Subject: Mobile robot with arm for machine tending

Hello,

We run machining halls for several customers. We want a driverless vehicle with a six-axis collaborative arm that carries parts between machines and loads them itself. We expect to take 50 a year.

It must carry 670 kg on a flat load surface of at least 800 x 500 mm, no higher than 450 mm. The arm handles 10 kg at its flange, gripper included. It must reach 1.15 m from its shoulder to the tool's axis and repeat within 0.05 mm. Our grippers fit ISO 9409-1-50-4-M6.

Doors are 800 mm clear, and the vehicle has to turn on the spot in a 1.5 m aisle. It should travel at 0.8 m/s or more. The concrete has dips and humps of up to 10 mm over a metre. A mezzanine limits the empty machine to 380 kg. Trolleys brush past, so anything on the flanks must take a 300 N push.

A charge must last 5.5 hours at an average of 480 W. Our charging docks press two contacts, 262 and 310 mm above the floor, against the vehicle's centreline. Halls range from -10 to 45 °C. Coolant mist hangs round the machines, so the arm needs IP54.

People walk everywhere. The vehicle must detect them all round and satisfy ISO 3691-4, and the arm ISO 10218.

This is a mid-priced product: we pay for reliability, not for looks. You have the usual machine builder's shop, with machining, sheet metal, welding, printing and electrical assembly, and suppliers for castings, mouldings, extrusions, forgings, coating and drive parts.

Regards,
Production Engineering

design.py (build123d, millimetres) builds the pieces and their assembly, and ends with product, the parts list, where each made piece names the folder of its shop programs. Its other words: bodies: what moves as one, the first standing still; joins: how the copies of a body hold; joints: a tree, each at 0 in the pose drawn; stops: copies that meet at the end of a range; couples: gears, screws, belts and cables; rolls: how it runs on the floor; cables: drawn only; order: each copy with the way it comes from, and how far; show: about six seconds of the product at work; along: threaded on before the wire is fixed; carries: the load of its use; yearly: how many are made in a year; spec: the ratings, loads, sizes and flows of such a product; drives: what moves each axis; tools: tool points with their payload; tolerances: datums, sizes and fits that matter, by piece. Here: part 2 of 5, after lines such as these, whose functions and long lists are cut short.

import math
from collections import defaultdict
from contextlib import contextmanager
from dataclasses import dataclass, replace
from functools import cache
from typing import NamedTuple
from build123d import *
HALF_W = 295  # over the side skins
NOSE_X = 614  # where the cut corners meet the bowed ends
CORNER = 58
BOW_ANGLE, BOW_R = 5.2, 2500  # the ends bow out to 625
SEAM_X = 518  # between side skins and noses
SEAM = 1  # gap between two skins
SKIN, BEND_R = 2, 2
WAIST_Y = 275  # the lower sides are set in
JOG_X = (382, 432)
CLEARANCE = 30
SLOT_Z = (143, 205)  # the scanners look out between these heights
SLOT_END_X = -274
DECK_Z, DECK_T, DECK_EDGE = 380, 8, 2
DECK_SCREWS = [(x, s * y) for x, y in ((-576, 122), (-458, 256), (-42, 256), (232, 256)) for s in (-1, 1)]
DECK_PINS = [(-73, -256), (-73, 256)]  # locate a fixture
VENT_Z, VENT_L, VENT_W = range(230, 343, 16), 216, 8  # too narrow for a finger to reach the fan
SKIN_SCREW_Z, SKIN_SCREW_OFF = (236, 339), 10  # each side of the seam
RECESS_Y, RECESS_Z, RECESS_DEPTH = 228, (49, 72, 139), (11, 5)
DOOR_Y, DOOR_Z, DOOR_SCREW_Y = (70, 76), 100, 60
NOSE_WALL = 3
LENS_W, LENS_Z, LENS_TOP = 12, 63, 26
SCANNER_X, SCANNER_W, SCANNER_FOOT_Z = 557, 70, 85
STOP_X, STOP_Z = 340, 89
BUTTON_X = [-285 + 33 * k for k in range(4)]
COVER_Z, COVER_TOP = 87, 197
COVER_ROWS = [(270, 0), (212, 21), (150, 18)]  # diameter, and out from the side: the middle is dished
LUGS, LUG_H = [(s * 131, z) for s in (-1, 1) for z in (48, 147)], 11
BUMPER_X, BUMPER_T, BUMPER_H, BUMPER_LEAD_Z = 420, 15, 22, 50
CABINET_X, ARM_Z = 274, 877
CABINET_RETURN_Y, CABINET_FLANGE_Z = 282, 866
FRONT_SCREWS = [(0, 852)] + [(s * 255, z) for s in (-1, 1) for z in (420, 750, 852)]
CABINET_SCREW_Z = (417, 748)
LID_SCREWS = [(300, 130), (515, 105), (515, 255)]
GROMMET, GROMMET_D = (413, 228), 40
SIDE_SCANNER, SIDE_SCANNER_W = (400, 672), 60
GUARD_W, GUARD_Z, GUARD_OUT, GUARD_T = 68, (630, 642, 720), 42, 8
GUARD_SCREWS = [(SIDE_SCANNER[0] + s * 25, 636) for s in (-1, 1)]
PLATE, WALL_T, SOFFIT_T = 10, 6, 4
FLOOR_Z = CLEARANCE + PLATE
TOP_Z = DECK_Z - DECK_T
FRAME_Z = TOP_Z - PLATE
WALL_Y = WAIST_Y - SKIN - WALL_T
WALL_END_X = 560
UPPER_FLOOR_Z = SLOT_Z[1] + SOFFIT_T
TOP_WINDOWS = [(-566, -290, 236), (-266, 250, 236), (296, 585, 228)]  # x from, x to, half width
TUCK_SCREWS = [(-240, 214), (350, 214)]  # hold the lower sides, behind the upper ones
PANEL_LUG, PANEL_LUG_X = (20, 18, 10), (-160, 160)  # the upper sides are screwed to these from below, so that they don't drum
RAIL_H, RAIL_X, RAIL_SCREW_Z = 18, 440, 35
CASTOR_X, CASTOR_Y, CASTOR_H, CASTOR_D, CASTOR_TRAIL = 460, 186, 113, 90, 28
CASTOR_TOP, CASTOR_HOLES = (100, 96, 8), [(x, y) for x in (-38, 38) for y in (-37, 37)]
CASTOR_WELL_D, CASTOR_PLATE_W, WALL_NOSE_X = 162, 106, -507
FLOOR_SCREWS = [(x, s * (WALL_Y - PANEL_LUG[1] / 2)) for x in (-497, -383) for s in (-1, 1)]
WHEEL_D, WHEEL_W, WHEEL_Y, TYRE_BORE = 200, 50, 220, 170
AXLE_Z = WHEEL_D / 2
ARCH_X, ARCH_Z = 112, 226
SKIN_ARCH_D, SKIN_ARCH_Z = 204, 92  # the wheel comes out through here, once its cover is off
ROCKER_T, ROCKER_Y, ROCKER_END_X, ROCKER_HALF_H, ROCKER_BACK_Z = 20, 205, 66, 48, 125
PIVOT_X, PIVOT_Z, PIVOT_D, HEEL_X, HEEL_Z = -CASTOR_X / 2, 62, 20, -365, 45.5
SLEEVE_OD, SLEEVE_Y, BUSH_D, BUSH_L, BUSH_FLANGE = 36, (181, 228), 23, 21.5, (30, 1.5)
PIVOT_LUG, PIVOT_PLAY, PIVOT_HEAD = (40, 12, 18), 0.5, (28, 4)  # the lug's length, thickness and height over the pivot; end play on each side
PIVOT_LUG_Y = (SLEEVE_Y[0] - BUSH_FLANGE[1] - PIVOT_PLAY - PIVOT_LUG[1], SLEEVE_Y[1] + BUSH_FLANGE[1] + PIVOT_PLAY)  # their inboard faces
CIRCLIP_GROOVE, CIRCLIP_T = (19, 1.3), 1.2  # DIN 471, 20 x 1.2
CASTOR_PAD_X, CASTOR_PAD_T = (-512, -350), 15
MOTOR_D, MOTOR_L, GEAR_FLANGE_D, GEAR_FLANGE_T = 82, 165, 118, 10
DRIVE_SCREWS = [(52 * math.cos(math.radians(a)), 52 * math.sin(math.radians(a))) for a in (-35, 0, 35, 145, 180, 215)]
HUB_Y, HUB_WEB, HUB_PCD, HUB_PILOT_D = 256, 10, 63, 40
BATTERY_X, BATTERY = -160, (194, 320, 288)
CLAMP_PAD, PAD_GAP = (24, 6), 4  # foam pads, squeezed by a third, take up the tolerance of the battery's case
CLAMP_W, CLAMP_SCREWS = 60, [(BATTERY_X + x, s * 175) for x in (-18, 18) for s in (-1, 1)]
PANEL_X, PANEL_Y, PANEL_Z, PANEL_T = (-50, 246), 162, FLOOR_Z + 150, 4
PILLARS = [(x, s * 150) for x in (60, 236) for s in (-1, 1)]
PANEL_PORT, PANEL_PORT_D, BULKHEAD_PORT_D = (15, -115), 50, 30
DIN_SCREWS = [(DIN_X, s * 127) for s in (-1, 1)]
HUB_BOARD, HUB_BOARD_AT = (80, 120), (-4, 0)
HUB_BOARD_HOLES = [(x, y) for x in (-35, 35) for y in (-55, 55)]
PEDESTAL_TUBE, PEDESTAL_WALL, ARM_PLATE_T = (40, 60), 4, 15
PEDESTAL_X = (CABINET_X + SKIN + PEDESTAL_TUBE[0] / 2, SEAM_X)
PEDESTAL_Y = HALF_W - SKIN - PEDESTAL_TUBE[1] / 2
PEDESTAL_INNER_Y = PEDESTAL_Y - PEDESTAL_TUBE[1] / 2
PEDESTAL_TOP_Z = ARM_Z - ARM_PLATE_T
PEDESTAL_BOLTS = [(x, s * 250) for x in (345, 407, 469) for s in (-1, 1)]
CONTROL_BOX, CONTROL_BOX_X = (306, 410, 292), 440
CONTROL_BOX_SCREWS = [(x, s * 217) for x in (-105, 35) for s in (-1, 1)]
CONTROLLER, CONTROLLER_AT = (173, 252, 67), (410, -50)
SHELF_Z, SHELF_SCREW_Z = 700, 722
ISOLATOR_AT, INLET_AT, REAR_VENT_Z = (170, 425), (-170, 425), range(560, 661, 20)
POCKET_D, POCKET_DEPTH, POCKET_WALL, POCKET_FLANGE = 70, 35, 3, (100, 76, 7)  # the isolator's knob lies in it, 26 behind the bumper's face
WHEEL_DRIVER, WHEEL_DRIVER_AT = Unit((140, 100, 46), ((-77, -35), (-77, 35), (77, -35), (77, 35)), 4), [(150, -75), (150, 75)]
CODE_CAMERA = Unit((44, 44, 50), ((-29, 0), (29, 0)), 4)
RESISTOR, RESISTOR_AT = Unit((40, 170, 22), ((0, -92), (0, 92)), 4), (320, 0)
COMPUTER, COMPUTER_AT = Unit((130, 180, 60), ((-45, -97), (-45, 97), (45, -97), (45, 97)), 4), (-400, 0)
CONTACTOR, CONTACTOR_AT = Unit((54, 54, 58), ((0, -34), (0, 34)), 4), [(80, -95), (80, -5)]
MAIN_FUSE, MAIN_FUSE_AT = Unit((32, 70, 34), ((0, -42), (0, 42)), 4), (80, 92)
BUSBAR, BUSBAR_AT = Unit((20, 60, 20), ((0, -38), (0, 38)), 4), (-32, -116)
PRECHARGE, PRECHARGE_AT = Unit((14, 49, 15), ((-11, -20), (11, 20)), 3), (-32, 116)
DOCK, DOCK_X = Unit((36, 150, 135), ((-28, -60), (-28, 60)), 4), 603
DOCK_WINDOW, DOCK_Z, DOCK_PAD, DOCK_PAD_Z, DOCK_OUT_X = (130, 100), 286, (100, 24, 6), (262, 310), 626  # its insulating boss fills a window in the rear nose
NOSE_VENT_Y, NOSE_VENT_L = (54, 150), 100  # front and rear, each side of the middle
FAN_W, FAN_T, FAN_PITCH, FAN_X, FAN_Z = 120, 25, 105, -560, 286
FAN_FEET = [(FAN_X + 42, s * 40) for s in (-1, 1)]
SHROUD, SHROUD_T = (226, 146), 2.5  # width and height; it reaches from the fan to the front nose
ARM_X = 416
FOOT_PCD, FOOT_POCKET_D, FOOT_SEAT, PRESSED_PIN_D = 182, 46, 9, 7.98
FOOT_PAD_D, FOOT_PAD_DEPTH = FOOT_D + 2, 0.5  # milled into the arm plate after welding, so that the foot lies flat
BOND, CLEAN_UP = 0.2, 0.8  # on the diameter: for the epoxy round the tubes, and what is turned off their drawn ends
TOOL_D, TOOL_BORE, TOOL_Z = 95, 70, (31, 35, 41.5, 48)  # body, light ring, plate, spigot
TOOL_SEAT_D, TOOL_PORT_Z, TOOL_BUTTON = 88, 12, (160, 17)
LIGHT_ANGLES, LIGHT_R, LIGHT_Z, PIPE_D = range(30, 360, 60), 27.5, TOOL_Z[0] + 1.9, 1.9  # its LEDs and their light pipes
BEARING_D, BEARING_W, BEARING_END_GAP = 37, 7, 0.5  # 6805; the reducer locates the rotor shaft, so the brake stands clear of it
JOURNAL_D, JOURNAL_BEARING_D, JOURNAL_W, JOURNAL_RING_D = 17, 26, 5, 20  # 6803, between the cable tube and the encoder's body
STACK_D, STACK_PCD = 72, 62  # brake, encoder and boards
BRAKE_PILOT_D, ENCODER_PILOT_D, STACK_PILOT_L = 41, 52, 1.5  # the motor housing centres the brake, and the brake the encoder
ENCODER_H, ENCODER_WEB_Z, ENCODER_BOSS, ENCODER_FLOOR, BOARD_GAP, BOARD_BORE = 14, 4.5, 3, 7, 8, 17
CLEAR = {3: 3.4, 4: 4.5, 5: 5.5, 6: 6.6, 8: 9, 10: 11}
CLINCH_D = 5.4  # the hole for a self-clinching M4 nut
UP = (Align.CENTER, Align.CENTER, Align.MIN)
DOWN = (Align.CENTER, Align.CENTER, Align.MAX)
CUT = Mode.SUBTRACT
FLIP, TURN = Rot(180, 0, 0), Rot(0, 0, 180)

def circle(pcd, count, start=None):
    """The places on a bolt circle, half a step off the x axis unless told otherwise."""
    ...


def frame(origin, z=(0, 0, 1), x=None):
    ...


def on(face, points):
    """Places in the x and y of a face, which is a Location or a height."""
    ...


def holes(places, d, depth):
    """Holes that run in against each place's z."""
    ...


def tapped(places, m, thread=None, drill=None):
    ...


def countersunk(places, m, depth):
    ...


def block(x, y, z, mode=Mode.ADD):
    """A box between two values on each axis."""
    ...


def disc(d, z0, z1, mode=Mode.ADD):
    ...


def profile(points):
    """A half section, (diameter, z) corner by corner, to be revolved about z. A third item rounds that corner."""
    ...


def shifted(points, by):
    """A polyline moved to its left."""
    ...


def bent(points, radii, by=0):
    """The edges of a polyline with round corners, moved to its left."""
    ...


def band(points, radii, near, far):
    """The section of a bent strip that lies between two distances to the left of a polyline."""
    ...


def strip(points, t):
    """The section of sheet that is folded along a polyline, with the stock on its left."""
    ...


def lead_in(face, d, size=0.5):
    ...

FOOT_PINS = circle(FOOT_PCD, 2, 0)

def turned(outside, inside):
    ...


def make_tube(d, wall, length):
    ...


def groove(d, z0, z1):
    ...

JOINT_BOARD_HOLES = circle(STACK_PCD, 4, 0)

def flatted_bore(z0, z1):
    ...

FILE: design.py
@cache
def make_brake_body(d, length):
    with BuildPart() as body:
        disc(d, 0, length)
        with Locations(*circle(STACK_PCD, 4)):  # lugs, where the body is smaller than its screw circle
            Cylinder(4, length, align=UP)
        disc(ENCODER_PILOT_D - 0.04, length, length + STACK_PILOT_L)
        disc(BRAKE_PILOT_D, 0, STACK_PILOT_L + 0.2, CUT)
        disc(BEARING_D - 0.5, BEARING_END_GAP, STACK_PILOT_L + 0.2)  # stands behind the bearing's outer ring
        disc(33, 0, length + STACK_PILOT_L, CUT)
        disc(55, length - 5, length - 1.7, CUT)  # the disc runs between armature and end plate
        holes(on(length, circle(STACK_PCD, 4)), CLEAR[3], length)
    return body.part


@cache
def make_brake_disc(length):
    with BuildPart() as plate:
        disc(31, 1.5, length)
        disc(54, length - 4.7, length - 2)
        flatted_bore(0, length)
    return plate.part


@cache
def make_encoder_body():
    with BuildPart() as body:
        disc(STACK_D, 0, ENCODER_H)
        disc(ENCODER_PILOT_D, 0, ENCODER_WEB_Z, CUT)
        lead_in(FLIP, ENCODER_PILOT_D)
        disc(ENCODER_PILOT_D, ENCODER_WEB_Z + JOURNAL_W, ENCODER_H, CUT)
        disc(JOURNAL_BEARING_D + 0.02, 0, ENCODER_H, CUT)  # the web between the rings carries both read heads, and the bearing that centres them
        with Locations(*on(ENCODER_H, JOINT_BOARD_HOLES)):
            Cylinder(3.2, ENCODER_BOSS, align=UP)
        holes(on(ENCODER_H + ENCODER_BOSS, JOINT_BOARD_HOLES), 3, 7)
        holes(on(ENCODER_H, circle(STACK_PCD, 4)), CLEAR[3], ENCODER_H)
        holes(on(ENCODER_H, circle(STACK_PCD, 4)), 6.2, ENCODER_H - ENCODER_FLOOR)
    return body.part


@cache
def make_motor_encoder_ring():
    with BuildPart() as ring:
        disc(30, 0.5, ENCODER_WEB_Z - 0.5)
        disc(50, 2, ENCODER_WEB_Z - 0.5)
        flatted_bore(0, ENCODER_WEB_Z)
    return ring.part


@cache
def make_output_encoder_ring():
    seat = ENCODER_WEB_Z + JOURNAL_W  # on the bearing's inner ring
    with BuildPart() as ring:
        disc(JOURNAL_RING_D, seat, ENCODER_H + 1)
        disc(50, seat + 0.5, seat + 2.5)
        disc(JOURNAL_D, 0, ENCODER_H + 1, CUT)
    return ring.part


@cache
def make_tool_socket():
    with BuildPart() as socket:
        disc(8, -12, 0)
        disc(11, 0, 3)
        chamfer(socket.faces().sort_by(Axis.Z)[-1].edges(), 1)
    return socket.part


@cache
def make_teach_button():
    with BuildPart() as button:
        disc(12, -14, 0)
        disc(16, 0, 1.6)
        disc(11, 1.6, 2.2)
    return button.part


@cache
def make_light_pipe():
    foot = TOOL_Z[1] - 1 - BOARD_GAP + 1.5
    with BuildPart() as pipe:
        with BuildLine(Plane.XZ):
            FilletPolyline((LIGHT_R, foot), (LIGHT_R, LIGHT_Z), (TOOL_SEAT_D / 2 - 0.1, LIGHT_Z), radius=3)
        with BuildSketch(Plane((LIGHT_R, 0, foot))):
            Circle(PIPE_D / 2)
        sweep()
    return pipe.part


@cache
def make_dowel(d, length):
    with BuildPart() as pin:
        disc(d, 0, length)
        chamfer(pin.edges().filter_by(GeomType.CIRCLE), d / 10)
    return pin.part


ARM_SOCKET_M, ARM_SOCKET_Z = 25, (-35, 25)  # its thread, 1.5 pitch, and its two ends


@cache
def make_arm_socket():
    with BuildPart() as socket:
        disc(23, *ARM_SOCKET_Z)
        disc(ARM_SOCKET_M, -ARM_PLATE_T, 0)
        with BuildSketch():
            RegularPolygon(15, 6, major_radius=False)
        extrude(amount=4)
    return socket.part


# ---------------------------------------------------------------- vehicle: outline and places on it
# End pieces are drawn for the +x end, side pieces for the -y side.
BOW_TIP = NOSE_X + (HALF_W - CORNER) * math.tan(math.radians(BOW_ANGLE))
BOW_CENTRE = BOW_TIP - BOW_R / math.cos(math.radians(BOW_ANGLE))
END_RADII = [SKIN + BEND_R] * 2 + [BOW_R] + [SKIN + BEND_R] * 2
WAIST = [(-SEAM_X + SEAM / 2, -HALF_W), (-JOG_X[1], -HALF_W), (-JOG_X[0], -WAIST_Y), (JOG_X[0], -WAIST_Y), (JOG_X[1], -HALF_W), (SEAM_X - SEAM / 2, -HALF_W)]
INSIDE = SKIN + 0.8  # plates stand this far in from the outline
NOSE_START = SEAM_X + SEAM / 2


def end_line(x):
    half = [(x, -HALF_W), (NOSE_X - CORNER, -HALF_W), (NOSE_X, CORNER - HALF_W)]
    return half + [(BOW_TIP, 0)] + [(u, -v) for u, v in half[::-1]]


def plan(inset, x):
    """The vehicle's outline from x to its end."""
    edges = bent(end_line(x), END_RADII, inset)
    return Face(Wire([*edges, Edge.make_line(edges[-1] @ 1, edges[0] @ 0)]))


def slab(face, z0, z1, mode=Mode.ADD):
    return extrude(Pos(0, 0, z0) * face, amount=z1 - z0, dir=(0, 0, 1), mode=mode)


def side(x, z, s=-1, y=HALF_W):
    """A place on a side: z looks out, y up."""
    return frame((x, s * y, z), (0, s, 0), (-s, 0, 0))


def bow(y, z, out=0):
    """A place on the bowed end."""
    angle = math.degrees(math.asin(y / BOW_R))
    return Pos(BOW_CENTRE, 0, z) * Rot(0, 0, angle) * frame((BOW_R + out, 0, 0), (1, 0, 0), (0, 1, 0))


def end_sides(x, heights, y=HALF_W):
    return [side(x, z, s, y) for s in (-1, 1) for z in heights]


def rail_screws(out):
    return [*end_sides(470, [RAIL_SCREW_Z], HALF_W + out), *end_sides(537, [RAIL_SCREW_Z], HALF_W + out), bow(-130, RAIL_SCREW_Z, out), bow(130, RAIL_SCREW_Z, out)]


def window(face, x, y, r, depth):
    """Cuts an opening with round corners into a face."""
    with BuildSketch(Plane(face)) as opening:
        with Locations((sum(x) / 2, sum(y) / 2)):
            RectangleRounded(x[1] - x[0], y[1] - y[0], r)
    extrude(opening.sketch, amount=-depth, mode=CUT)


def slots(places, length, width, depth):
    with BuildSketch(*[Plane(p) for p in places]) as openings:
        SlotOverall(length, width)
    extrude(openings.sketch, amount=depth, both=True, mode=CUT)


# ---------------------------------------------------------------- vehicle: welded chassis
CASTORS = [(u * CASTOR_X, v * CASTOR_Y) for u in (-1, 1) for v in (-1, 1)]
SCANNER_FEET = [(u * SCANNER_X, v * DOOR_SCREW_Y) for u in (-1, 1) for v in (-1, 1)]
BASE_TAPS = {4: [*CODE_CAMERA.holes(), *RESISTOR.holes(*RESISTOR_AT), *(p for at in WHEEL_DRIVER_AT for p in WHEEL_DRIVER.holes(*at)), *SCANNER_FEET], 6: CLAMP_SCREWS + PILLARS}
BASE_EDGE_TAPS = [end * p for end in (Pos(), TURN) for p in rail_screws(-SKIN)]


@cache
def base_plate_blank():
    with BuildPart() as plate:
        for end in (Pos(), TURN):
            slab(end * plan(SKIN, JOG_X[1] + 6), CLEARANCE, FLOOR_Z)
        block((-JOG_X[1] - 6, JOG_X[1] + 6), (SKIN - WAIST_Y, WAIST_Y - SKIN), (CLEARANCE, FLOOR_Z))
        holes(on(FLOOR_Z, CASTORS), CASTOR_WELL_D, PLATE)
        holes([Pos(0, 0, FLOOR_Z)], 30, PLATE)  # the code camera looks through here
        for end in (Pos(0, 0, FLOOR_Z), Pos(0, 0, FLOOR_Z) * TURN):
            window(end, (-96, 96), (WHEEL_Y - 6, HALF_W), 6, PLATE)
            window(end, (-48, 48), (ROCKER_Y - 3, HALF_W), 6, PLATE)
    return plate.part


@cache
def make_base_plate():
    with BuildPart() as plate:
        add(base_plate_blank())
        for m, points in BASE_TAPS.items():
            holes(on(FLOOR_Z, points), m, PLATE)
        tapped(BASE_EDGE_TAPS, 4)
    return plate.part


WALL_FACE = side(0, 0, -1, WALL_Y + WALL_T)
REAR_WALL_X = SEAM_X - 1 - SOFFIT_T


@cache
def side_wall_blank():
    low, nose = SLOT_Z[0] - SKIN, WALL_NOSE_X
    with BuildPart() as wall:
        with BuildSketch(Plane(WALL_FACE)) as outline:
            Polygon((nose, FLOOR_Z), (-ARCH_X, FLOOR_Z), (-ARCH_X, ARCH_Z), (ARCH_X, ARCH_Z), (ARCH_X, FLOOR_Z), (REAR_WALL_X, FLOOR_Z), (REAR_WALL_X, UPPER_FLOOR_Z), (WALL_END_X, UPPER_FLOOR_Z),
                    (WALL_END_X, FRAME_Z), (-WALL_END_X, FRAME_Z), (-WALL_END_X, UPPER_FLOOR_Z), (SLOT_END_X, UPPER_FLOOR_Z), (SLOT_END_X, low), (nose, low), align=None)
            fillet([v for v in outline.vertices() if abs(v.Y - ARCH_Z) < 0.01], 50)
        extrude(amount=-WALL_T)
        holes(on(WALL_FACE, [(s * STOP_X, STOP_Z) for s in (-1, 1)]), 40, WALL_T)
        window(WALL_FACE, (BUTTON_X[0] - 19, BUTTON_X[-1] + 19), (STOP_Z - 18, STOP_Z + 18), 12, WALL_T)
        window(WALL_FACE, (PIVOT_X - 16, PIVOT_X + 16), (PIVOT_Z - 15, STOP_Z), 6, WALL_T)  # the pivot pin goes in through here
        for x in ((-470, -310), (-235, -135), (135, 235), (310, 470)):
            window(WALL_FACE, x, (248, 328), 20, WALL_T)
    return wall.part


@cache
def make_side_wall():
    with BuildPart() as wall:
        add(side_wall_blank())
        holes(on(WALL_FACE, LUGS + TUCK_SCREWS), 4, WALL_T)
    return wall.part


BULKHEAD_PORTS = [(s * 236, 120) for s in (-1, 1)]
LOOM_Y, LOOM_Z = 232, (240, 344)  # the window that the looms pass
EDGE_STRIP_L, EDGE_STRIP_H, EDGE_STRIP_T = 420, 10, 1.5


@cache
def make_bulkhead():
    face = frame((WALL_T, 0, 0), (1, 0, 0), (0, 1, 0))
    with BuildPart() as bulkhead:
        block((0, WALL_T), (-WALL_Y, WALL_Y), (FLOOR_Z, FRAME_Z))
        window(face, (-LOOM_Y, LOOM_Y), LOOM_Z, 20, WALL_T)
        window(face, (-120, 120), (65, 120), 20, WALL_T)
        holes(on(face, BULKHEAD_PORTS), BULKHEAD_PORT_D, WALL_T)
        for s in (-1, 1):
            window(face, sorted((s * 258, s * HALF_W)), (STOP_Z - 18, STOP_Z + 18), 4, WALL_T)  # room behind the buttons
            window(face, sorted((s * (ROCKER_Y - ROCKER_T - 3), s * (ROCKER_Y + 3))), (0, AXLE_Z + ROCKER_HALF_H + 2), 2, WALL_T)  # the rocker slides in through here
            window(face, sorted((s * (SLEEVE_Y[0] - 7), s * (SLEEVE_Y[1] + 4))), (0, STOP_Z + 7), 4, WALL_T)
    return bulkhead.part


CASTOR_SCREWS = [(CASTOR_X + x, s * CASTOR_Y + y) for s in (-1, 1) for x, y in CASTOR_HOLES]


@cache
def castor_plate_blank():
    with BuildPart() as plate:
        block((CASTOR_X - CASTOR_PLATE_W / 2, CASTOR_X + CASTOR_PLATE_W / 2), (-WALL_Y, WALL_Y), (CASTOR_H, CASTOR_H + PLATE))
    return plate.part


@cache
def make_castor_plate():
    with BuildPart() as plate:
        add(castor_plate_blank())
        holes(on(CASTOR_H + PLATE, CASTOR_SCREWS), 8, PLATE)
    return plate.part


FRONT_SOFFIT_TAPS = COMPUTER.holes(*COMPUTER_AT) + FAN_FEET


@cache
def front_soffit_blank():
    with BuildPart() as soffit:
        slab(TURN * plan(INSIDE, -SLOT_END_X), SLOT_Z[1], UPPER_FLOOR_Z)
        holes(on(UPPER_FLOOR_Z, FLOOR_SCREWS + SCANNER_FEET[:2]), 12, SOFFIT_T)  # a driver reaches down through these
    return soffit.part


@cache
def make_front_soffit():
    with BuildPart() as soffit:
        add(front_soffit_blank())
        holes(on(UPPER_FLOOR_Z, FRONT_SOFFIT_TAPS), 4, SOFFIT_T)
    return soffit.part


@cache
def rear_soffit_blank():
    with BuildPart() as soffit:
        extrude(Plane.XZ * strip([(REAR_WALL_X + SOFFIT_T, CASTOR_H + 14), (REAR_WALL_X + SOFFIT_T, SLOT_Z[1]), (BOW_TIP, SLOT_Z[1])], SOFFIT_T), amount=HALF_W, both=True)
        slab(plan(INSIDE, 0), 0, TOP_Z, Mode.INTERSECT)
        holes(on(UPPER_FLOOR_Z, SCANNER_FEET[2:]), 12, SOFFIT_T)
    return soffit.part


@cache
def make_rear_soffit():
    with BuildPart() as soffit:
        add(rear_soffit_blank())
        holes(on(UPPER_FLOOR_Z, DOCK.holes(DOCK_X)), 4, SOFFIT_T)
    return soffit.part


@cache
def top_plate_blank():
    with BuildPart() as plate:
        for end in (Pos(), TURN):
            slab(end * plan(INSIDE, 0), FRAME_Z, TOP_Z)
        for x0, x1, y in TOP_WINDOWS:
            window(Pos(0, 0, TOP_Z), (x0, x1), (-y, y), 12, PLATE)
    return plate.part


@cache
def make_top_plate():
    with BuildPart() as plate:
        add(top_plate_blank())
        holes(on(TOP_Z, DECK_SCREWS), 6, PLATE)
        holes(on(TOP_Z, PEDESTAL_BOLTS), 10, PLATE)
    return plate.part


def box_tube(w, h, wall, length):
    with BuildSketch() as section:
        RectangleRounded(w, h, 1.5 * wall)  # EN 10210
        RectangleRounded(w - 2 * wall, h - 2 * wall, wall / 2, mode=CUT)
    extrude(section.sketch, amount=length)


PANEL_POST = (40, HALF_W - SKIN - WALL_Y - WALL_T, FRAME_Z - UPPER_FLOOR_Z)
PANEL_POST_TAPS = [side(s * SKIN_SCREW_OFF, z - UPPER_FLOOR_Z, -1, PANEL_POST[1] / 2) for s in (-1, 1) for z in SKIN_SCREW_Z]


@cache
def make_panel_post():
    with BuildPart() as post:
        Box(*PANEL_POST, align=UP)
        tapped(PANEL_POST_TAPS, 4)
    return post.part


PANEL_LUG_Y = WALL_Y + WALL_T + PANEL_LUG[1] / 2


@cache
def make_panel_lug():
    with BuildPart() as lug:
        Box(*PANEL_LUG, align=UP)
        holes([FLIP], 4, PANEL_LUG[2])
    return lug.part


def under_lugs(s):
    return [Pos(x, s * PANEL_LUG_Y, SLOT_Z[1]) * FLIP for x in PANEL_LUG_X]


# ---------------------------------------------------------------- vehicle: running gear
ROCKER_FACE = side(0, 0, -1, ROCKER_Y)
ROCKER_AXLE = ROCKER_FACE * Pos(0, AXLE_Z)
ROCKER_STOPS = [(HEEL_X, HEEL_Z), (ROCKER_END_X, AXLE_Z - ROCKER_HALF_H)]  # these corners come down on the base plate


def rocker_stop(x, z):
    """The angle at which a corner reaches the base plate; the wheel sinks as it grows."""
    arm, start = math.hypot(x - PIVOT_X, z - PIVOT_Z), math.atan2(z - PIVOT_Z, abs(x - PIVOT_X))
    return round(math.copysign(math.degrees(start - math.asin((FLOOR_Z - PIVOT_Z) / arm)), x - PIVOT_X), 2)


@cache
def rocker_blank():
    low, high, nose = AXLE_Z - ROCKER_HALF_H, AXLE_Z + ROCKER_HALF_H, CASTOR_TOP[0] / 2 + 2 - CASTOR_X
    with BuildPart() as rocker:
        with BuildSketch(Plane(ROCKER_FACE)):
            Polygon(*ROCKER_STOPS[:1], (HEEL_X + 20, HEEL_Z + 2), (HEEL_X + 40, low), *ROCKER_STOPS[1:], (ROCKER_END_X, high), (-ROCKER_END_X, high), (-2 * ROCKER_END_X, ROCKER_BACK_Z),
                    (PIVOT_X - 25, ROCKER_BACK_Z), (PIVOT_X - 55, CASTOR_H - 5), (CASTOR_PAD_X[1] + 15, CASTOR_H - 5), (CASTOR_PAD_X[1], CASTOR_H), (nose, CASTOR_H), (nose, CASTOR_D + 4), (HEEL_X, CASTOR_D - 15), align=None)
            with Locations((PIVOT_X, PIVOT_Z)):
                Circle(SLEEVE_OD / 2 + 0.15, mode=CUT)
            with Locations((0, AXLE_Z)):
                Circle(MOTOR_D / 2 - 1, mode=CUT)
        extrude(amount=-ROCKER_T)
    return rocker.part


@cache
def make_rocker():
    with BuildPart() as rocker:
        add(rocker_blank())
        holes([ROCKER_AXLE], MOTOR_D, ROCKER_T)
        holes(on(ROCKER_AXLE, DRIVE_SCREWS), 6, ROCKER_T)
    return rocker.part


SLEEVE_L = SLEEVE_Y[1] - SLEEVE_Y[0]
SLEEVE_MOUTHS = [Pos(0, 0, SLEEVE_L), FLIP]


@cache
def make_rocker_sleeve():
    with BuildPart() as sleeve:
        add(make_tube(SLEEVE_OD, (SLEEVE_OD - BUSH_D) / 2, SLEEVE_L))
        for mouth in SLEEVE_MOUTHS:
            lead_in(mouth, BUSH_D)
    return sleeve.part


CASTOR_PAD_TAPS = on(Pos(-CASTOR_X, 0, CASTOR_H + CASTOR_PAD_T), CASTOR_HOLES)


@cache
def castor_pad_blank():
    with BuildPart() as pad:
        with BuildSketch(Plane((sum(CASTOR_PAD_X) / 2, 0, CASTOR_H))):
            RectangleRounded(CASTOR_PAD_X[1] - CASTOR_PAD_X[0], CASTOR_TOP[1], 6)
        extrude(amount=CASTOR_PAD_T)
    return pad.part


@cache
def make_castor_pad():
    with BuildPart() as pad:
        add(castor_pad_blank())
        holes(CASTOR_PAD_TAPS, 8, CASTOR_PAD_T)
    return pad.part


@cache
def pivot_lug_blank():
    """z is the pivot, y is up."""
    length, t, top = PIVOT_LUG
    with BuildPart() as lug:
        with BuildSketch() as outline:
            with Locations((0, top)):
                Rectangle(length, top + PIVOT_Z - FLOOR_Z, align=(Align.CENTER, Align.MAX))
            fillet(outline.vertices().group_by(Axis.Y)[-1], 12)
        extrude(amount=t)
    return lug.part


PIVOT_LUG_TAP, LOCK_SCREW_L = frame((PIVOT_LUG[0] / 2, 0, PIVOT_LUG[1] / 2), (1, 0, 0)), 12  # this screw keeps the pin from turning


@cache
def make_pivot_lug():
    with BuildPart() as lug:
        add(pivot_lug_blank())
        holes([Pos(0, 0, PIVOT_LUG[1])], PIVOT_D, PIVOT_LUG[1])  # reamed in line once both lugs are welded on
        holes([PIVOT_LUG_TAP], 5, PIVOT_LUG[0] / 2)
    return lug.part


PIVOT_PIN_D, PIVOT_HEAD_Y = PIVOT_D - 0.04, PIVOT_LUG_Y[1] + PIVOT_LUG[1]
PIVOT_GROOVE_Z = PIVOT_LUG_Y[0] - 0.5 - PIVOT_HEAD_Y  # from under the head
PIVOT_GROOVE = CIRCLIP_GROOVE[0], PIVOT_GROOVE_Z - CIRCLIP_GROOVE[1], PIVOT_GROOVE_Z


def pivot_pin_shape():
    d, (head, t), end = PIVOT_PIN_D, PIVOT_HEAD, PIVOT_GROOVE[1] - 3
    return [(d - 2, end), (d, end + 1), (d, 0), (head, 0), (head, t - 0.5), (head - 1, t)], [(0, end), (0, t)]


@cache
def make_pivot_pin():
    with BuildPart() as pin:
        revolve(turned(*pivot_pin_shape()), Axis.Z)
        groove(*PIVOT_GROOVE)
    return pin.part


HUB_WEB_Z = HUB_Y - WHEEL_Y
HUB_SHAPE = ([(TYRE_BORE + 6, -2), (TYRE_BORE + 6, 0), (TYRE_BORE - BOND, 0), (TYRE_BORE - BOND, HUB_WEB_Z + HUB_WEB - 1), (TYRE_BORE - BOND - 2, HUB_WEB_Z + HUB_WEB)],
             [(TYRE_BORE - 16, -2), (TYRE_BORE - 16, HUB_WEB_Z - 3), (TYRE_BORE - 22, HUB_WEB_Z), (HUB_PILOT_D + 1, HUB_WEB_Z), (HUB_PILOT_D, HUB_WEB_Z + 0.5), (HUB_PILOT_D, HUB_WEB_Z + HUB_WEB)])


@cache
def make_wheel_hub():
    with BuildPart() as hub:
        revolve(turned(*HUB_SHAPE), Axis.Z)
        holes(on(HUB_WEB_Z + HUB_WEB, circle(HUB_PCD, 6)), CLEAR[8], HUB_WEB)
    return hub.part


# ---------------------------------------------------------------- vehicle: skins
def deck_outline():
    return TURN * plan(0, SEAM / 2 - CABINET_X)


@cache
def make_deck():
    with BuildPart() as deck:
        slab(deck_outline(), TOP_Z, DECK_Z)
        chamfer(deck.edges().group_by(Axis.Z)[-1], DECK_EDGE)
        countersunk(on(DECK_Z, DECK_SCREWS), 6, DECK_T)
        holes(on(DECK_Z, DECK_PINS), 6, DECK_T)
    return deck.part


@cache
def upper_nose():
    with BuildPart() as nose:
        slab(band(end_line(NOSE_START), END_RADII, 0, SKIN), SLOT_Z[1], TOP_Z - SEAM / 2)
        holes(end_sides(SEAM_X + SKIN_SCREW_OFF, SKIN_SCREW_Z), CLEAR[4], SKIN)
    return nose.part


@cache
def make_front_nose():
    with BuildPart() as nose:
        add(upper_nose())
        slots([bow(s * NOSE_VENT_Y[0], z) for s in (-1, 1) for z in VENT_Z], NOSE_VENT_L, VENT_W, 10)
    return nose.part


@cache
def make_rear_nose():
    w, h = DOCK_WINDOW
    with BuildPart() as nose:
        add(upper_nose())
        slots([bow(s * NOSE_VENT_Y[1], z) for s in (-1, 1) for z in VENT_Z], NOSE_VENT_L, VENT_W, 10)
        window(bow(0, DOCK_Z, 1), (-w / 2, w / 2), (-h / 2, h / 2), 6, 10)
    return nose.part


UPPER_SIDE_SCREWS = [(s * (SEAM_X - SKIN_SCREW_OFF), z) for s in (-1, 1) for z in SKIN_SCREW_Z]


@cache
def make_left_upper_side():
    x0, x1, top = SLOT_END_X + 4, JOG_X[0] - 6, TOP_Z - SEAM / 2
    with BuildPart() as panel:
        extrude(Plane.YZ.offset(x0) * strip([(-HALF_W, top), (-HALF_W, SLOT_Z[1]), (-WAIST_Y - 1, SLOT_Z[1])], SKIN), amount=x1 - x0, dir=(1, 0, 0))
        for x in ((WAIST[0][0], x0), (x1, WAIST[-1][0])):
            block(x, (-HALF_W, SKIN - HALF_W), (SLOT_Z[1], top))
        for x in ((x0 - SKIN, x0), (x1, x1 + SKIN)):  # bend reliefs
            block(x, (-HALF_W, -WAIST_Y), (SLOT_Z[1], SLOT_Z[1] + SKIN + BEND_R + 1), CUT)
        holes(on(side(0, 0), UPPER_SIDE_SCREWS), CLEAR[4], SKIN)
        holes(under_lugs(-1), CLEAR[4], SKIN)
    return panel.part


@cache
def make_right_upper_side():
    with BuildPart() as panel:
        add(make_left_upper_side().mirror(Plane.XZ))
    return panel.part


WAIST_FACE = side(0, 0, -1, WAIST_Y)


def lower_side():
    with BuildPart() as panel:
        slab(strip(WAIST, SKIN), CLEARANCE, TUCK_SCREWS[0][1] + 8)
        block((-SEAM_X, SLOT_END_X), (-HALF_W, 0), (SLOT_Z[0], TOP_Z), CUT)
        block((JOG_X[0] - 12, SEAM_X), (-HALF_W, 0), (SLOT_Z[1] - SEAM / 2, TOP_Z), CUT)
        for x in PANEL_LUG_X:  # round the lugs and their welds
            block((x - 15, x + 15), (-HALF_W, 0), (SLOT_Z[1] + SKIN / 2, TOP_Z), CUT)
        holes(on(WAIST_FACE, [(0, SKIN_ARCH_Z)]), SKIN_ARCH_D, SKIN)  # under the cover
        holes(on(WAIST_FACE, LUGS + TUCK_SCREWS), CLEAR[4], SKIN)
        holes(on(WAIST_FACE, [(s * STOP_X, STOP_Z) for s in (-1, 1)]), 22.3, SKIN)
        holes([p for p in rail_screws(0)[:1] + [TURN * rail_screws(0)[1]]], CLEAR[4], SKIN)
    return panel.part


@cache
def make_left_lower_side():
    with BuildPart() as panel:
        add(lower_side())
        holes(on(WAIST_FACE, [(x, STOP_Z) for x in BUTTON_X]), 22.3, SKIN)
    return panel.part


@cache
def make_right_lower_side():
    with BuildPart() as panel:
        add(lower_side().mirror(Plane.XZ))
    return panel.part


@cache
def make_slot_floor():
    edge = shifted(WAIST[:3] + [(SLOT_END_X - SEAM / 2, -WAIST_Y)], INSIDE)
    with BuildPart() as floor:
        with BuildSketch(Plane.XY.offset(SLOT_Z[0] - SKIN)):
            Polygon(*edge, *[(x, -y) for x, y in edge[::-1]], align=None)
        extrude(amount=SKIN)
        holes(on(SLOT_Z[0], FLOOR_SCREWS), CLEAR[4], SKIN)
    return floor.part


LENS_AT = frame((NOSE_X - CORNER / 2, CORNER / 2 - HALF_W, 0), (1, -1, 0), (1, 1, 0))


def recess(grow):
    """The bevelled hollow in the lower nose; grown by a wall, it is the wall behind it."""
    (z0, z1, z2), (deep, shallow), r = RECESS_Z, RECESS_DEPTH, BOW_R - grow
    with BuildPart() as hollow:
        with BuildSketch(Plane((BOW_CENTRE, 0, 0), (1, 0, 0), (0, -1, 0)).rotated((0, 0, -7))):
            Polygon((r + 4, z0 - 8), (r - deep, z1), (r - shallow, z2 + grow), (r + 4, z2 + 2 + grow), align=None)
        revolve(axis=Axis((BOW_CENTRE, 0, 0), (0, 0, 1)), revolution_arc=14)
        with BuildSketch():
            Polygon(*[(NOSE_X - grow + x, s * (RECESS_Y + 4.5 * x)) for x, s in ((20, -1), (20, 1), (-20, 1), (-20, -1))], align=None)
        extrude(amount=TOP_Z, mode=Mode.INTERSECT)
    return hollow.part


def door_room(gap):
    with BuildPart() as room:
        with BuildSketch(Plane.YZ.offset(SEAM_X)):
            Polygon(*[(s * (y + gap), z) for s, y, z in ((-1, DOOR_Y[0], DOOR_Z - gap), (1, DOOR_Y[0], DOOR_Z - gap), (1, DOOR_Y[1], SLOT_Z[0] + 1), (-1, DOOR_Y[1], SLOT_Z[0] + 1))], align=None)
        extrude(amount=BOW_TIP - SEAM_X)
    return room.part


@cache
def lower_nose():
    with BuildPart() as nose:
        slab(plan(0, NOSE_START), CLEARANCE, SLOT_Z[0])
        with BuildPart(mode=CUT):
            slab(plan(NOSE_WALL, SEAM_X), 0, SLOT_Z[0] - NOSE_WALL)
            add(recess(NOSE_WALL), mode=CUT)
            slab(plan(SKIN - 0.2, SEAM_X), 0, FLOOR_Z + 0.4)  # round the base plate
        add(recess(0), mode=CUT)
    return nose.part


@cache
def make_left_lower_nose():
    ledge = SLOT_Z[0] - NOSE_WALL
    with BuildPart() as half:
        add(lower_nose())
        split(bisect_by=Plane.XZ, keep=Keep.TOP)  # printed in two halves and bonded
        add(door_room(0.4), mode=CUT)
        block((SCANNER_X - 8, SCANNER_X + 8), (6 - DOOR_SCREW_Y, -DOOR_Y[1] - 12), (ledge - 9, ledge))  # under the door
        holes(on(ledge, [(SCANNER_X, -DOOR_SCREW_Y)]), 4, 9)
        with Locations(LENS_AT):
            block((-LENS_W / 2 - 0.15, LENS_W / 2 + 0.15), (LENS_Z - 0.15, SLOT_Z[0]), (-LENS_TOP - 0.15, 1), CUT)
        holes([LENS_AT * Pos(0, BUMPER_LEAD_Z, 1)], 3.4, 5)  # for the bumper's lead
        holes([rail_screws(1)[k] for k in (2, 4)], CLEAR[4], 5)
    return half.part


@cache
def make_right_lower_nose():
    with BuildPart() as half:
        add(make_left_lower_nose().mirror(Plane.XZ))
    return half.part


@cache
def make_scanner_door():
    with BuildPart() as door:
        add(lower_nose())
        add(door_room(-0.4), mode=Mode.INTERSECT)
        block((SEAM_X, SCANNER_X + SCANNER_W / 2 + 0.6), (-SCANNER_W / 2 - 0.6, SCANNER_W / 2 + 0.6), (DOOR_Z, SLOT_Z[1]), CUT)
        holes(on(SLOT_Z[0], SCANNER_FEET[2:]), CLEAR[3], NOSE_WALL)
    return door.part


@cache
def make_corner_lens():
    with BuildPart() as lens:
        block((-LENS_W / 2, LENS_W / 2), (LENS_Z, SLOT_Z[0] + 1), (-NOSE_WALL, 1))
        block((-LENS_W / 2, LENS_W / 2), (SLOT_Z[0] - NOSE_WALL, SLOT_Z[0] + 1), (-LENS_TOP, 1))
        fillet(lens.edges().filter_by(Axis.X).group_by(Axis.Z)[-1].sort_by(Axis.Y)[-1], 2)
    return lens.part

def cover_body(inset):
    with BuildPart() as body:
        section = profile([(0, -inset), *((d - inset, out - inset) for d, out in COVER_ROWS), (0, COVER_ROWS[-1][1] - inset)])
        revolve(Pos(0, COVER_Z) * section, Axis((0, COVER_Z, 0), (0, 0, 1)))
    return body.part


@cache
def make_wheel_cover():
    """x along the vehicle, y up, z out from the side."""
    with BuildPart() as cover:
        add(cover_body(0))
        for x, y in LUGS:
            with BuildSketch(Plane((x, y, 0), (x, y - COVER_Z, 0), (0, 0, 1))):
                with Locations((-4, 0)):
                    Rectangle(54, 48)
            extrude(amount=LUG_H, taper=25)
        block((-200, 200), (CLEARANCE, COVER_TOP), (0, 40), Mode.INTERSECT)
        with BuildPart(mode=CUT):
            add(cover_body(2.5))
            block((-122, 122), (0, COVER_TOP - 2.5), (-5, 40), Mode.INTERSECT)
        holes(on(LUG_H, LUGS), CLEAR[4], LUG_H)
        holes(on(2 * LUG_H, LUGS), 7.6, 2 * LUG_H - 7)
    return cover.part


@cache
def make_bumper_rail():
    with BuildPart() as rail:
        slab(band(end_line(RAIL_X), END_RADII, -SKIN - 0.1, -0.1), CLEARANCE, CLEARANCE + RAIL_H)
        holes(rail_screws(SKIN + 1), CLEAR[4], SKIN + 2)
    return rail.part


SCANNER_SCREWS = [(x, y) for x in (-22, 22) for y in (-22, 22)]


@cache
def make_scanner_bracket():
    top, leg = SCANNER_FOOT_Z - SKIN, SCANNER_W / 2 + 5
    with BuildPart() as bracket:
        extrude(Plane.YZ * strip([(-DOOR_SCREW_Y - 10, FLOOR_Z), (-leg, FLOOR_Z), (-leg, top), (leg, top), (leg, FLOOR_Z), (DOOR_SCREW_Y + 10, FLOOR_Z)], SKIN), amount=30, both=True)
        holes(on(SCANNER_FOOT_Z, SCANNER_SCREWS), CLEAR[4], SKIN)
        holes(on(FLOOR_Z + SKIN, [(0, s * DOOR_SCREW_Y) for s in (-1, 1)]), CLEAR[4], SKIN)
    return bracket.part


@cache
def make_battery_tray():
    x, y = BATTERY[0] / 2 + SKIN + PAD_GAP, CLAMP_SCREWS[1][1] + 8
    with BuildPart() as tray:
        extrude(Plane.XZ * strip([(BATTERY_X - x, FLOOR_Z + 34), (BATTERY_X - x, FLOOR_Z), (BATTERY_X + x, FLOOR_Z), (BATTERY_X + x, FLOOR_Z + 34)], SKIN), amount=BATTERY[1] / 2, both=True)
        block((BATTERY_X - CLAMP_W / 2, BATTERY_X + CLAMP_W / 2), (-y, y), (FLOOR_Z, FLOOR_Z + SKIN))
        holes(on(FLOOR_Z + SKIN, CLAMP_SCREWS), CLEAR[6], SKIN)
    return tray.part


CLAMP_TOP, PAD_Z = FLOOR_Z + SKIN + BATTERY[2] + PAD_GAP, FLOOR_Z + 21
# About the battery's middle; each pad's z looks at the battery
CLAMP_PADS = [Pos(0, 5.5 + (CLAMP_PAD[0] - BATTERY[1]) / 2, CLAMP_TOP) * FLIP, side(0, PAD_Z, 1, -BATTERY[1] / 2 - PAD_GAP)]
TRAY_PAD = frame((BATTERY[0] / 2 + PAD_GAP, 0, PAD_Z), (-1, 0, 0), (0, 1, 0))


@cache
def make_battery_pad():
    with BuildPart() as pad:
        with BuildSketch():
            RectangleRounded(CLAMP_W, CLAMP_PAD[0], 3)
        extrude(amount=CLAMP_PAD[1])
    return pad.part


@cache
def make_battery_clamp():
    z, top, leg, y = FLOOR_Z + SKIN, CLAMP_TOP, BATTERY[1] / 2 + PAD_GAP, CLAMP_SCREWS[1][1] + 8
    with BuildPart() as clamp:
        extrude(Plane.YZ * strip([(-y, z), (-leg, z), (-leg, top), (35 - leg, top)], SKIN), amount=CLAMP_W / 2, both=True)
        holes(on(z + SKIN, [(u - BATTERY_X, v) for u, v in CLAMP_SCREWS if v < 0]), CLEAR[6], SKIN)
    return clamp.part


HUB_BOARD_PLACES = [(HUB_BOARD_AT[0] + x, HUB_BOARD_AT[1] + y) for x, y in HUB_BOARD_HOLES]
PANEL_TAPS = {4: [*DIN_SCREWS, *MAIN_FUSE.holes(*MAIN_FUSE_AT), *BUSBAR.holes(*BUSBAR_AT), *(p for at in CONTACTOR_AT for p in CONTACTOR.holes(*at))], 3: HUB_BOARD_PLACES + PRECHARGE.holes(*PRECHARGE_AT)}


@cache
def electrical_plate_blank():
    with BuildPart() as plate:
        with BuildSketch(Plane((sum(PANEL_X) / 2, 0, PANEL_Z))):
            RectangleRounded(PANEL_X[1] - PANEL_X[0], 2 * PANEL_Y, 6)
        extrude(amount=PANEL_T)
        holes(on(PANEL_Z + PANEL_T, PILLARS), CLEAR[6], PANEL_T)
        holes(on(PANEL_Z + PANEL_T, [PANEL_PORT]), PANEL_PORT_D, PANEL_T)  # a cable way
    return plate.part


@cache
def make_electrical_plate():
    with BuildPart() as plate:
        add(electrical_plate_blank())
        for m, points in PANEL_TAPS.items():
            holes(on(PANEL_Z + PANEL_T, points), m, PANEL_T)
    return plate.part


FAN_FACE = frame((FAN_X, 0, FAN_Z), (-1, 0, 0), (0, -1, 0))
FAN_SCREWS = [(u * FAN_PITCH / 2, v * FAN_PITCH / 2) for u in (-1, 1) for v in (-1, 1)]


@cache
def fan_bracket_blank():
    with BuildPart() as bracket:
        extrude(Plane.XZ * strip([(FAN_X, FAN_Z + FAN_W / 2 + 4), (FAN_X, UPPER_FLOOR_Z), (FAN_FEET[0][0] + 10, UPPER_FLOOR_Z)], SKIN), amount=FAN_W / 2 + 4, both=True)
        holes([FAN_FACE], FAN_W - 6, SKIN)
        holes(on(UPPER_FLOOR_Z + SKIN, FAN_FEET), CLEAR[4], SKIN)
    return bracket.part


@cache
def make_fan_bracket():
    with BuildPart() as bracket:
        add(fan_bracket_blank())
        holes(on(FAN_FACE, FAN_SCREWS), CLINCH_D, SKIN)
    return bracket.part


@cache
def make_fan_shroud():
    """An open box between the fan and the nose's slots, so that no air slips back round the fan."""
    back, y, z, t = FAN_X - FAN_T, SHROUD[0] / 2, SHROUD[1] / 2, SHROUD_T
    face = FAN_FACE * Pos(0, 0, FAN_T + t)
    with BuildPart() as shroud:
        block((-BOW_TIP, back), (-y, y), (FAN_Z - z, FAN_Z + z))
        slab(TURN * plan(INSIDE, SEAM_X), 0, TOP_Z, Mode.INTERSECT)
        block((-BOW_TIP, back - t), (t - y, y - t), (FAN_Z - z + t, FAN_Z + z - t), CUT)
        holes([face], FAN_W - 6, t)
        holes(on(face, FAN_SCREWS), CLEAR[4], t)
    return shroud.part


# ---------------------------------------------------------------- cabinet
BOX_SCREWS = [(CONTROL_BOX_X + x, y) for x, y in CONTROL_BOX_SCREWS]
LID_TAPS = [(x, s * y) for x, y in LID_SCREWS for s in (-1, 1)]
LID_TOP = ARM_Z + SKIN


@cache
def pedestal_base_blank():
    with BuildPart() as base:
        slab(plan(INSIDE, CABINET_X + INSIDE), TOP_Z, DECK_Z)
        fillet(base.edges().filter_by(Axis.Z).group_by(Axis.X)[0], 4)
        window(Pos(0, 0, DECK_Z), (310, 575), (-185, 185), 20, DECK_T)
        holes(on(DECK_Z, PEDESTAL_BOLTS), CLEAR[10] + 1, DECK_T)
    return base.part


@cache
def make_pedestal_base():
    with BuildPart() as base:
        add(pedestal_base_blank())
        holes(on(DECK_Z, BOX_SCREWS), 6, DECK_T)
    return base.part


def pedestal_post_taps(front, s):
    """In a post that stands on side s, about its own middle."""
    (w, h), across = PEDESTAL_TUBE, (0,) if front else (-SKIN_SCREW_OFF, SKIN_SCREW_OFF)
    taps = [side(x, z - DECK_Z, s, h / 2) for x in across for z in CABINET_SCREW_Z] + [side(0, SHELF_SCREW_Z - DECK_Z, -s, h / 2)]
    return taps + [frame((-w / 2, y - s * PEDESTAL_Y, z - DECK_Z), (-1, 0, 0)) for y, z in FRONT_SCREWS if front and y * s > 0]


@cache
def make_pedestal_post(front, s):
    with BuildPart() as post:
        box_tube(*PEDESTAL_TUBE, PEDESTAL_WALL, PEDESTAL_TOP_Z - DECK_Z)
        holes(pedestal_post_taps(front, s), 4, PEDESTAL_WALL)
    return post.part


RAIL_TAP = frame((-PEDESTAL_TUBE[0] / 2, PEDESTAL_TOP_Z - PEDESTAL_TUBE[0] / 2 - FRONT_SCREWS[0][1], PEDESTAL_INNER_Y), (-1, 0, 0))


@cache
def make_pedestal_rail():
    with BuildPart() as rail:
        box_tube(PEDESTAL_TUBE[0], PEDESTAL_TUBE[0], PEDESTAL_WALL, 2 * PEDESTAL_INNER_Y)
        holes([RAIL_TAP], 4, PEDESTAL_WALL)
    return rail.part


ARM_SEAT = frame((ARM_X, 0, ARM_Z - FOOT_PAD_DEPTH), (0, 0, 1), (0, -1, 0))


@cache
def arm_plate_blank():
    with BuildPart() as plate:
        slab(plan(INSIDE, CABINET_X + 5), PEDESTAL_TOP_Z, ARM_Z)
        holes(on(ARM_Z, [(GROMMET[0], s * GROMMET[1]) for s in (-1, 1)]), GROMMET_D + 16, ARM_PLATE_T)  # it goes in either way up
    return plate.part


@cache
def make_arm_plate():
    with BuildPart() as plate:
        add(arm_plate_blank())
        holes(on(ARM_Z, [(ARM_X, 0)]), FOOT_PAD_D, FOOT_PAD_DEPTH)
        holes(on(ARM_SEAT, circle(FOOT_PCD, 4)), 10, ARM_PLATE_T)
        holes(on(ARM_SEAT, FOOT_PINS), PRESSED_PIN_D, ARM_PLATE_T)
        holes([ARM_SEAT], ARM_SOCKET_M, ARM_PLATE_T)
        holes(on(ARM_Z, LID_TAPS), 4, ARM_PLATE_T)
    return plate.part


SHELF_SCREWS = [side(x, SHELF_SCREW_Z, -s, SKIN + 0.1 - PEDESTAL_INNER_Y) for x in PEDESTAL_X for s in (-1, 1)]
CONTROLLER_FEET = [(x, s * (CONTROLLER[1] / 2 + 8)) for x in (-55, 55) for s in (-1, 1)]
CONTROLLER_PLACE = Pos(*CONTROLLER_AT, SHELF_Z + SKIN) * TURN  # its sockets face the cabinet's back
SHELF_NUTS = [(CONTROLLER_AT[0] + x, CONTROLLER_AT[1] + y) for x, y in CONTROLLER_FEET]


@cache
def shelf_blank():
    y, top = PEDESTAL_INNER_Y - 0.1, SHELF_SCREW_Z + 12
    with BuildPart() as shelf:
        extrude(Plane.YZ.offset(PEDESTAL_X[0] - 14) * strip([(-y, top), (-y, SHELF_Z), (y, SHELF_Z), (y, top)], SKIN), amount=PEDESTAL_X[1] - PEDESTAL_X[0] + 28, dir=(1, 0, 0))
        holes(SHELF_SCREWS, CLEAR[5], SKIN)
    return shelf.part


@cache
def make_shelf():
    with BuildPart() as shelf:
        add(shelf_blank())
        holes(on(SHELF_Z + SKIN, SHELF_NUTS), CLINCH_D, SKIN)
    return shelf.part


CABINET_FRONT = frame((CABINET_X, 0, 0), (-1, 0, 0), (0, -1, 0))


@cache
def make_cabinet_front():
    with BuildPart() as panel:
        block((CABINET_X, CABINET_X + SKIN), (SEAM - CABINET_RETURN_Y, CABINET_RETURN_Y - SEAM), (TOP_Z + SEAM / 2, CABINET_FLANGE_Z - SEAM))
        holes(on(CABINET_FRONT, FRONT_SCREWS), CLEAR[4], SKIN)
    return panel.part


CABINET_SIDE_SCREWS = [(x, z) for x in (PEDESTAL_X[0], SEAM_X - SKIN_SCREW_OFF) for z in CABINET_SCREW_Z]
GUARD_BOLTS = [(-9, GUARD_SCREWS[0][1]), (9, GUARD_SCREWS[0][1])]  # about the scanner's middle


@cache
def make_left_cabinet_side():
    (x, z), half = SIDE_SCANNER, SIDE_SCANNER_W / 2 + 1
    with BuildPart() as panel:
        slab(strip([(CABINET_X, -CABINET_RETURN_Y), (CABINET_X, -HALF_W), (SEAM_X - SEAM / 2, -HALF_W)], SKIN), TOP_Z + SEAM / 2, LID_TOP)
        holes(on(side(0, 0), CABINET_SIDE_SCREWS), CLEAR[4], SKIN)
        window(side(x, z), (-half, half), (-half, half), 1, SKIN)
        holes(on(side(x, 0), GUARD_BOLTS), CLEAR[5], SKIN)
    return panel.part


@cache
def make_right_cabinet_side():
    with BuildPart() as panel:
        add(make_left_cabinet_side().mirror(Plane.XZ))
    return panel.part


# About the isolator's place on the bow
POCKET_SCREWS = [Pos(0, 0, -BOW_R) * Rot(0, math.degrees(x / BOW_R), 0) * Pos(0, y, BOW_R) for x in (-42, 42) for y in (-28, 28)]


@cache
def make_isolator_pocket():
    length, height, t = POCKET_FLANGE
    with BuildPart() as pocket:
        with BuildSketch():
            RectangleRounded(length, height, 8)
        extrude(amount=-SKIN - t)
        disc(POCKET_D + 2 * POCKET_WALL, -POCKET_DEPTH - POCKET_WALL, 0)
        with Locations((0, 0, -BOW_R)):
            Cylinder(BOW_R - SKIN, 2 * height, rotation=(90, 0, 0), mode=Mode.INTERSECT)
        disc(POCKET_D, -POCKET_DEPTH, 0, CUT)
        disc(22.4, -POCKET_DEPTH - POCKET_WALL, 0, CUT)
        holes(POCKET_SCREWS, 4, SKIN + t + 1)
    return pocket.part


@cache
def make_cabinet_back():
    with BuildPart() as panel:
        slab(band(end_line(NOSE_START), END_RADII, 0, SKIN), TOP_Z + SEAM / 2, LID_TOP)
        holes(end_sides(SEAM_X + SKIN_SCREW_OFF, CABINET_SCREW_Z), CLEAR[4], SKIN)
        holes([bow(*INLET_AT, 1)], 22.3, 2 * SKIN)
        holes([bow(*ISOLATOR_AT, 1)], POCKET_D, 2 * SKIN)
        holes([bow(*ISOLATOR_AT) * p * Pos(0, 0, 1) for p in POCKET_SCREWS], CLEAR[3], 2 * SKIN)
        slots([bow(0, z) for z in REAR_VENT_Z], VENT_L, 6, 10)
    return panel.part


@cache
def make_left_lid():
    with BuildPart() as lid:
        extrude(Plane.XZ.offset(SEAM / 2) * strip([(BOW_TIP, LID_TOP), (CABINET_X, LID_TOP), (CABINET_X, CABINET_FLANGE_Z)], SKIN), amount=HALF_W, dir=(0, -1, 0))
        slab(plan(INSIDE, 0), TOP_Z, LID_TOP, Mode.INTERSECT)
        block((0, CABINET_X + SKIN + BEND_R + 1), (-HALF_W, SEAM - CABINET_RETURN_Y), (TOP_Z, LID_TOP), CUT)
        holes(on(LID_TOP, [(ARM_X, 0)]), FOOT_PAD_D, SKIN)
        holes(on(LID_TOP, [(x, -y) for x, y in LID_SCREWS]), CLEAR[4], SKIN)
    return lid.part


@cache
def make_right_lid():
    with BuildPart() as lid:
        add(make_left_lid().mirror(Plane.XZ))
        holes(on(LID_TOP, [GROMMET]), GROMMET_D, SKIN)
    return lid.part


# The side scanner's pieces: x along the vehicle from its middle, y up from the floor, z out from the side.
GUARD_FIXINGS = [(x - SIDE_SCANNER[0], y) for x, y in GUARD_SCREWS]
SCANNER_BAR_W = 20
SCANNER_BAR_X = [x + s * PEDESTAL_TUBE[0] / 2 - SIDE_SCANNER[0] for x, s in zip(PEDESTAL_X, (1, -1))]  # from post to post
SCANNER_BAR_SCREWS = [frame((s * 22, GUARD_Z[0], -SKIN - SCANNER_BAR_W / 2), (0, -1, 0)) for s in (-1, 1)]


@cache
def make_guard_block():
    with BuildPart() as spacer:
        block((-GUARD_W / 2, GUARD_W / 2), GUARD_Z[:2], (0, GUARD_OUT))
        tapped(on(GUARD_OUT, GUARD_FIXINGS), 4)
        countersunk(on(GUARD_OUT, GUARD_BOLTS), 4, GUARD_OUT)  # under the plate
    return spacer.part


@cache
def guard_plate_blank():
    with BuildPart() as plate:
        with BuildSketch(Plane.XY.offset(GUARD_OUT)) as outline:
            with Locations((0, GUARD_Z[0])):
                Rectangle(GUARD_W, GUARD_Z[2] - GUARD_Z[0], align=(Align.CENTER, Align.MIN))
            fillet(outline.vertices().group_by(Axis.Y)[-1], GUARD_W / 2 - 1)
        extrude(amount=GUARD_T)
    return plate.part


@cache
def make_guard_plate():
    with BuildPart() as plate:
        add(guard_plate_blank())
        countersunk(on(GUARD_OUT + GUARD_T, GUARD_FIXINGS), 4, GUARD_T)
    return plate.part


@cache
def make_scanner_bar():
    with BuildPart() as bar:
        block(SCANNER_BAR_X, GUARD_Z[:2], (-SKIN - SCANNER_BAR_W, -SKIN))
        tapped(on(-SKIN, GUARD_BOLTS), 4)
        holes(SCANNER_BAR_SCREWS, CLEAR[4], GUARD_Z[1] - GUARD_Z[0])
    return bar.part


# ---------------------------------------------------------------- vehicle: bought units
@cache
def make_bumper():
    line = end_line(BUMPER_X)
    with BuildPart() as bumper:
        slab(band(line, END_RADII, -BUMPER_T, -0.2), CLEARANCE, CLEARANCE + BUMPER_H)
        rim = bent(line, END_RADII, -BUMPER_T)
        fillet([e for e in bumper.edges() if any((Vector((e @ 0.5).X, (e @ 0.5).Y) - r @ 0.5).length < 0.01 for r in rim)], 8)
        slab(band(line, END_RADII, -SKIN - 0.15, 0), 0, CLEARANCE + RAIL_H + 0.2, CUT)  # over the rail
        slots([p * Pos(0, -5) * Rot(0, 0, 90) for p in rail_screws(0)], 19, 9, BUMPER_T + 2)  # a key reaches the rail's screws under its lip
    return bumper.part


@cache
def make_scanner_body():
    with BuildPart() as body:
        with BuildSketch():
            RectangleRounded(SCANNER_W, SCANNER_W, 5)
        extrude(amount=SLOT_Z[0] - SCANNER_FOOT_Z)
        disc(SCANNER_W - 2, 0, SLOT_Z[0] - SCANNER_FOOT_Z + 5)
        holes(on(8, SCANNER_SCREWS), 4, 8)
    return body.part


@cache
def make_scanner_window(d, z0, z1):
    with BuildPart() as hood:
        disc(d, z0, z1)
        fillet(hood.faces().sort_by(Axis.Z)[-1].edges(), 3)
    return hood.part


@cache
def make_side_scanner_body():
    with BuildPart() as body:
        with BuildSketch(Plane((0, GUARD_Z[1] + SIDE_SCANNER_W / 2, 0))):
            RectangleRounded(SIDE_SCANNER_W, SIDE_SCANNER_W, 3)
        extrude(amount=-48)
        holes([p * Pos(0, 0, GUARD_Z[0] - GUARD_Z[1]) for p in SCANNER_BAR_SCREWS], 4, 10)
    return body.part


@cache
def make_stop_body():
    with BuildPart() as body:
        revolve(profile([(0, -42), (20, -42), (20, -16), (22, -16), (22, 0), (60, 0), (60, 2), (54, 4), (30, 5), (30, 8), (16, 8), (16, 16), (0, 16)]), Axis.Z)
    return body.part


@cache
def make_stop_head():
    with BuildPart() as head:
        revolve(profile([(0, 16), (16, 16), (16, 8), (27, 8), (27, 11), (38, 12), (38, 19), (35, 22), (0, 23)]), Axis.Z)
    return head.part


@cache
def make_button(key=False):
    with BuildPart() as button:
        revolve(profile([(0, -32), (19, -32), (19, -14), (22, -14), (22, 0), (25, 0), (25, 1), (22, 2.5), (17, 2.5), (17, 1.5), (15, 1.5), (15, 2.5), (0, 2.5)]), Axis.Z)
        if key:
            block((-2, 2), (-7, 7), (2.5, 12))
    return button.part


@cache
def make_panel_nut():
    with BuildPart() as nut:
        with BuildSketch():
            RegularPolygon(13, 6, major_radius=False, rotation=30)
        extrude(amount=-4)
        holes([Pos()], 22, 4)
    return nut.part


KNOB_FLAT, KNOB_SEAT = 3.5, 24  # the isolator's D shaft: its flat from the axis, and its end


@cache
def make_isolator():
    with BuildPart() as switch:
        disc(22, -POCKET_WALL, 10)
        disc(10, 10, KNOB_SEAT)
        block((KNOB_FLAT, 5), (-5, 5), (11, KNOB_SEAT), CUT)
        holes([Pos(0, 0, KNOB_SEAT)], 3, 8)
        disc(30, -8, -POCKET_WALL)
        disc(62, -48, -8)
        with Locations((0, -15, -48), (0, 15, -48)):
            Cylinder(4, 14, align=DOWN)
    return switch.part


@cache
def make_isolator_knob():
    with BuildPart() as knob:
        disc(28, 11, 28)
        block((-6, 6), (-26, 26), (16, 30))
        disc(10.2, 11, KNOB_SEAT, CUT)
        block((KNOB_FLAT + 0.1, 6), (-5, 5), (11.5, KNOB_SEAT))
        holes([Pos(0, 0, 30)], CLEAR[3], 30 - KNOB_SEAT)
        holes([Pos(0, 0, 30)], 6.2, 28 - KNOB_SEAT)
    return knob.part


@cache
def make_charging_inlet():
    with BuildPart() as inlet:
        revolve(profile([(0, -30), (20, -30), (20, -14), (22, -14), (22, 0), (34, 0), (34, 3), (0, 3)]), Axis.Z)
        holes(on(3, [(-5, -2), (5, -2)]), 4, 16)  # the contacts lie deep in these
        holes(on(3, [(0, 6)]), 2, 10)  # and the pilot in this one
    return inlet.part


@cache
def make_grommet():
    with BuildPart() as grommet:
        revolve(profile([(0, -4.5), (GROMMET_D - 1, -4.5), (GROMMET_D + 1.6, -SKIN), (GROMMET_D, -SKIN), (GROMMET_D, 0), (GROMMET_D + 5, 0), (GROMMET_D + 3, 1), (0, 1)]), Axis.Z)
    return grommet.part
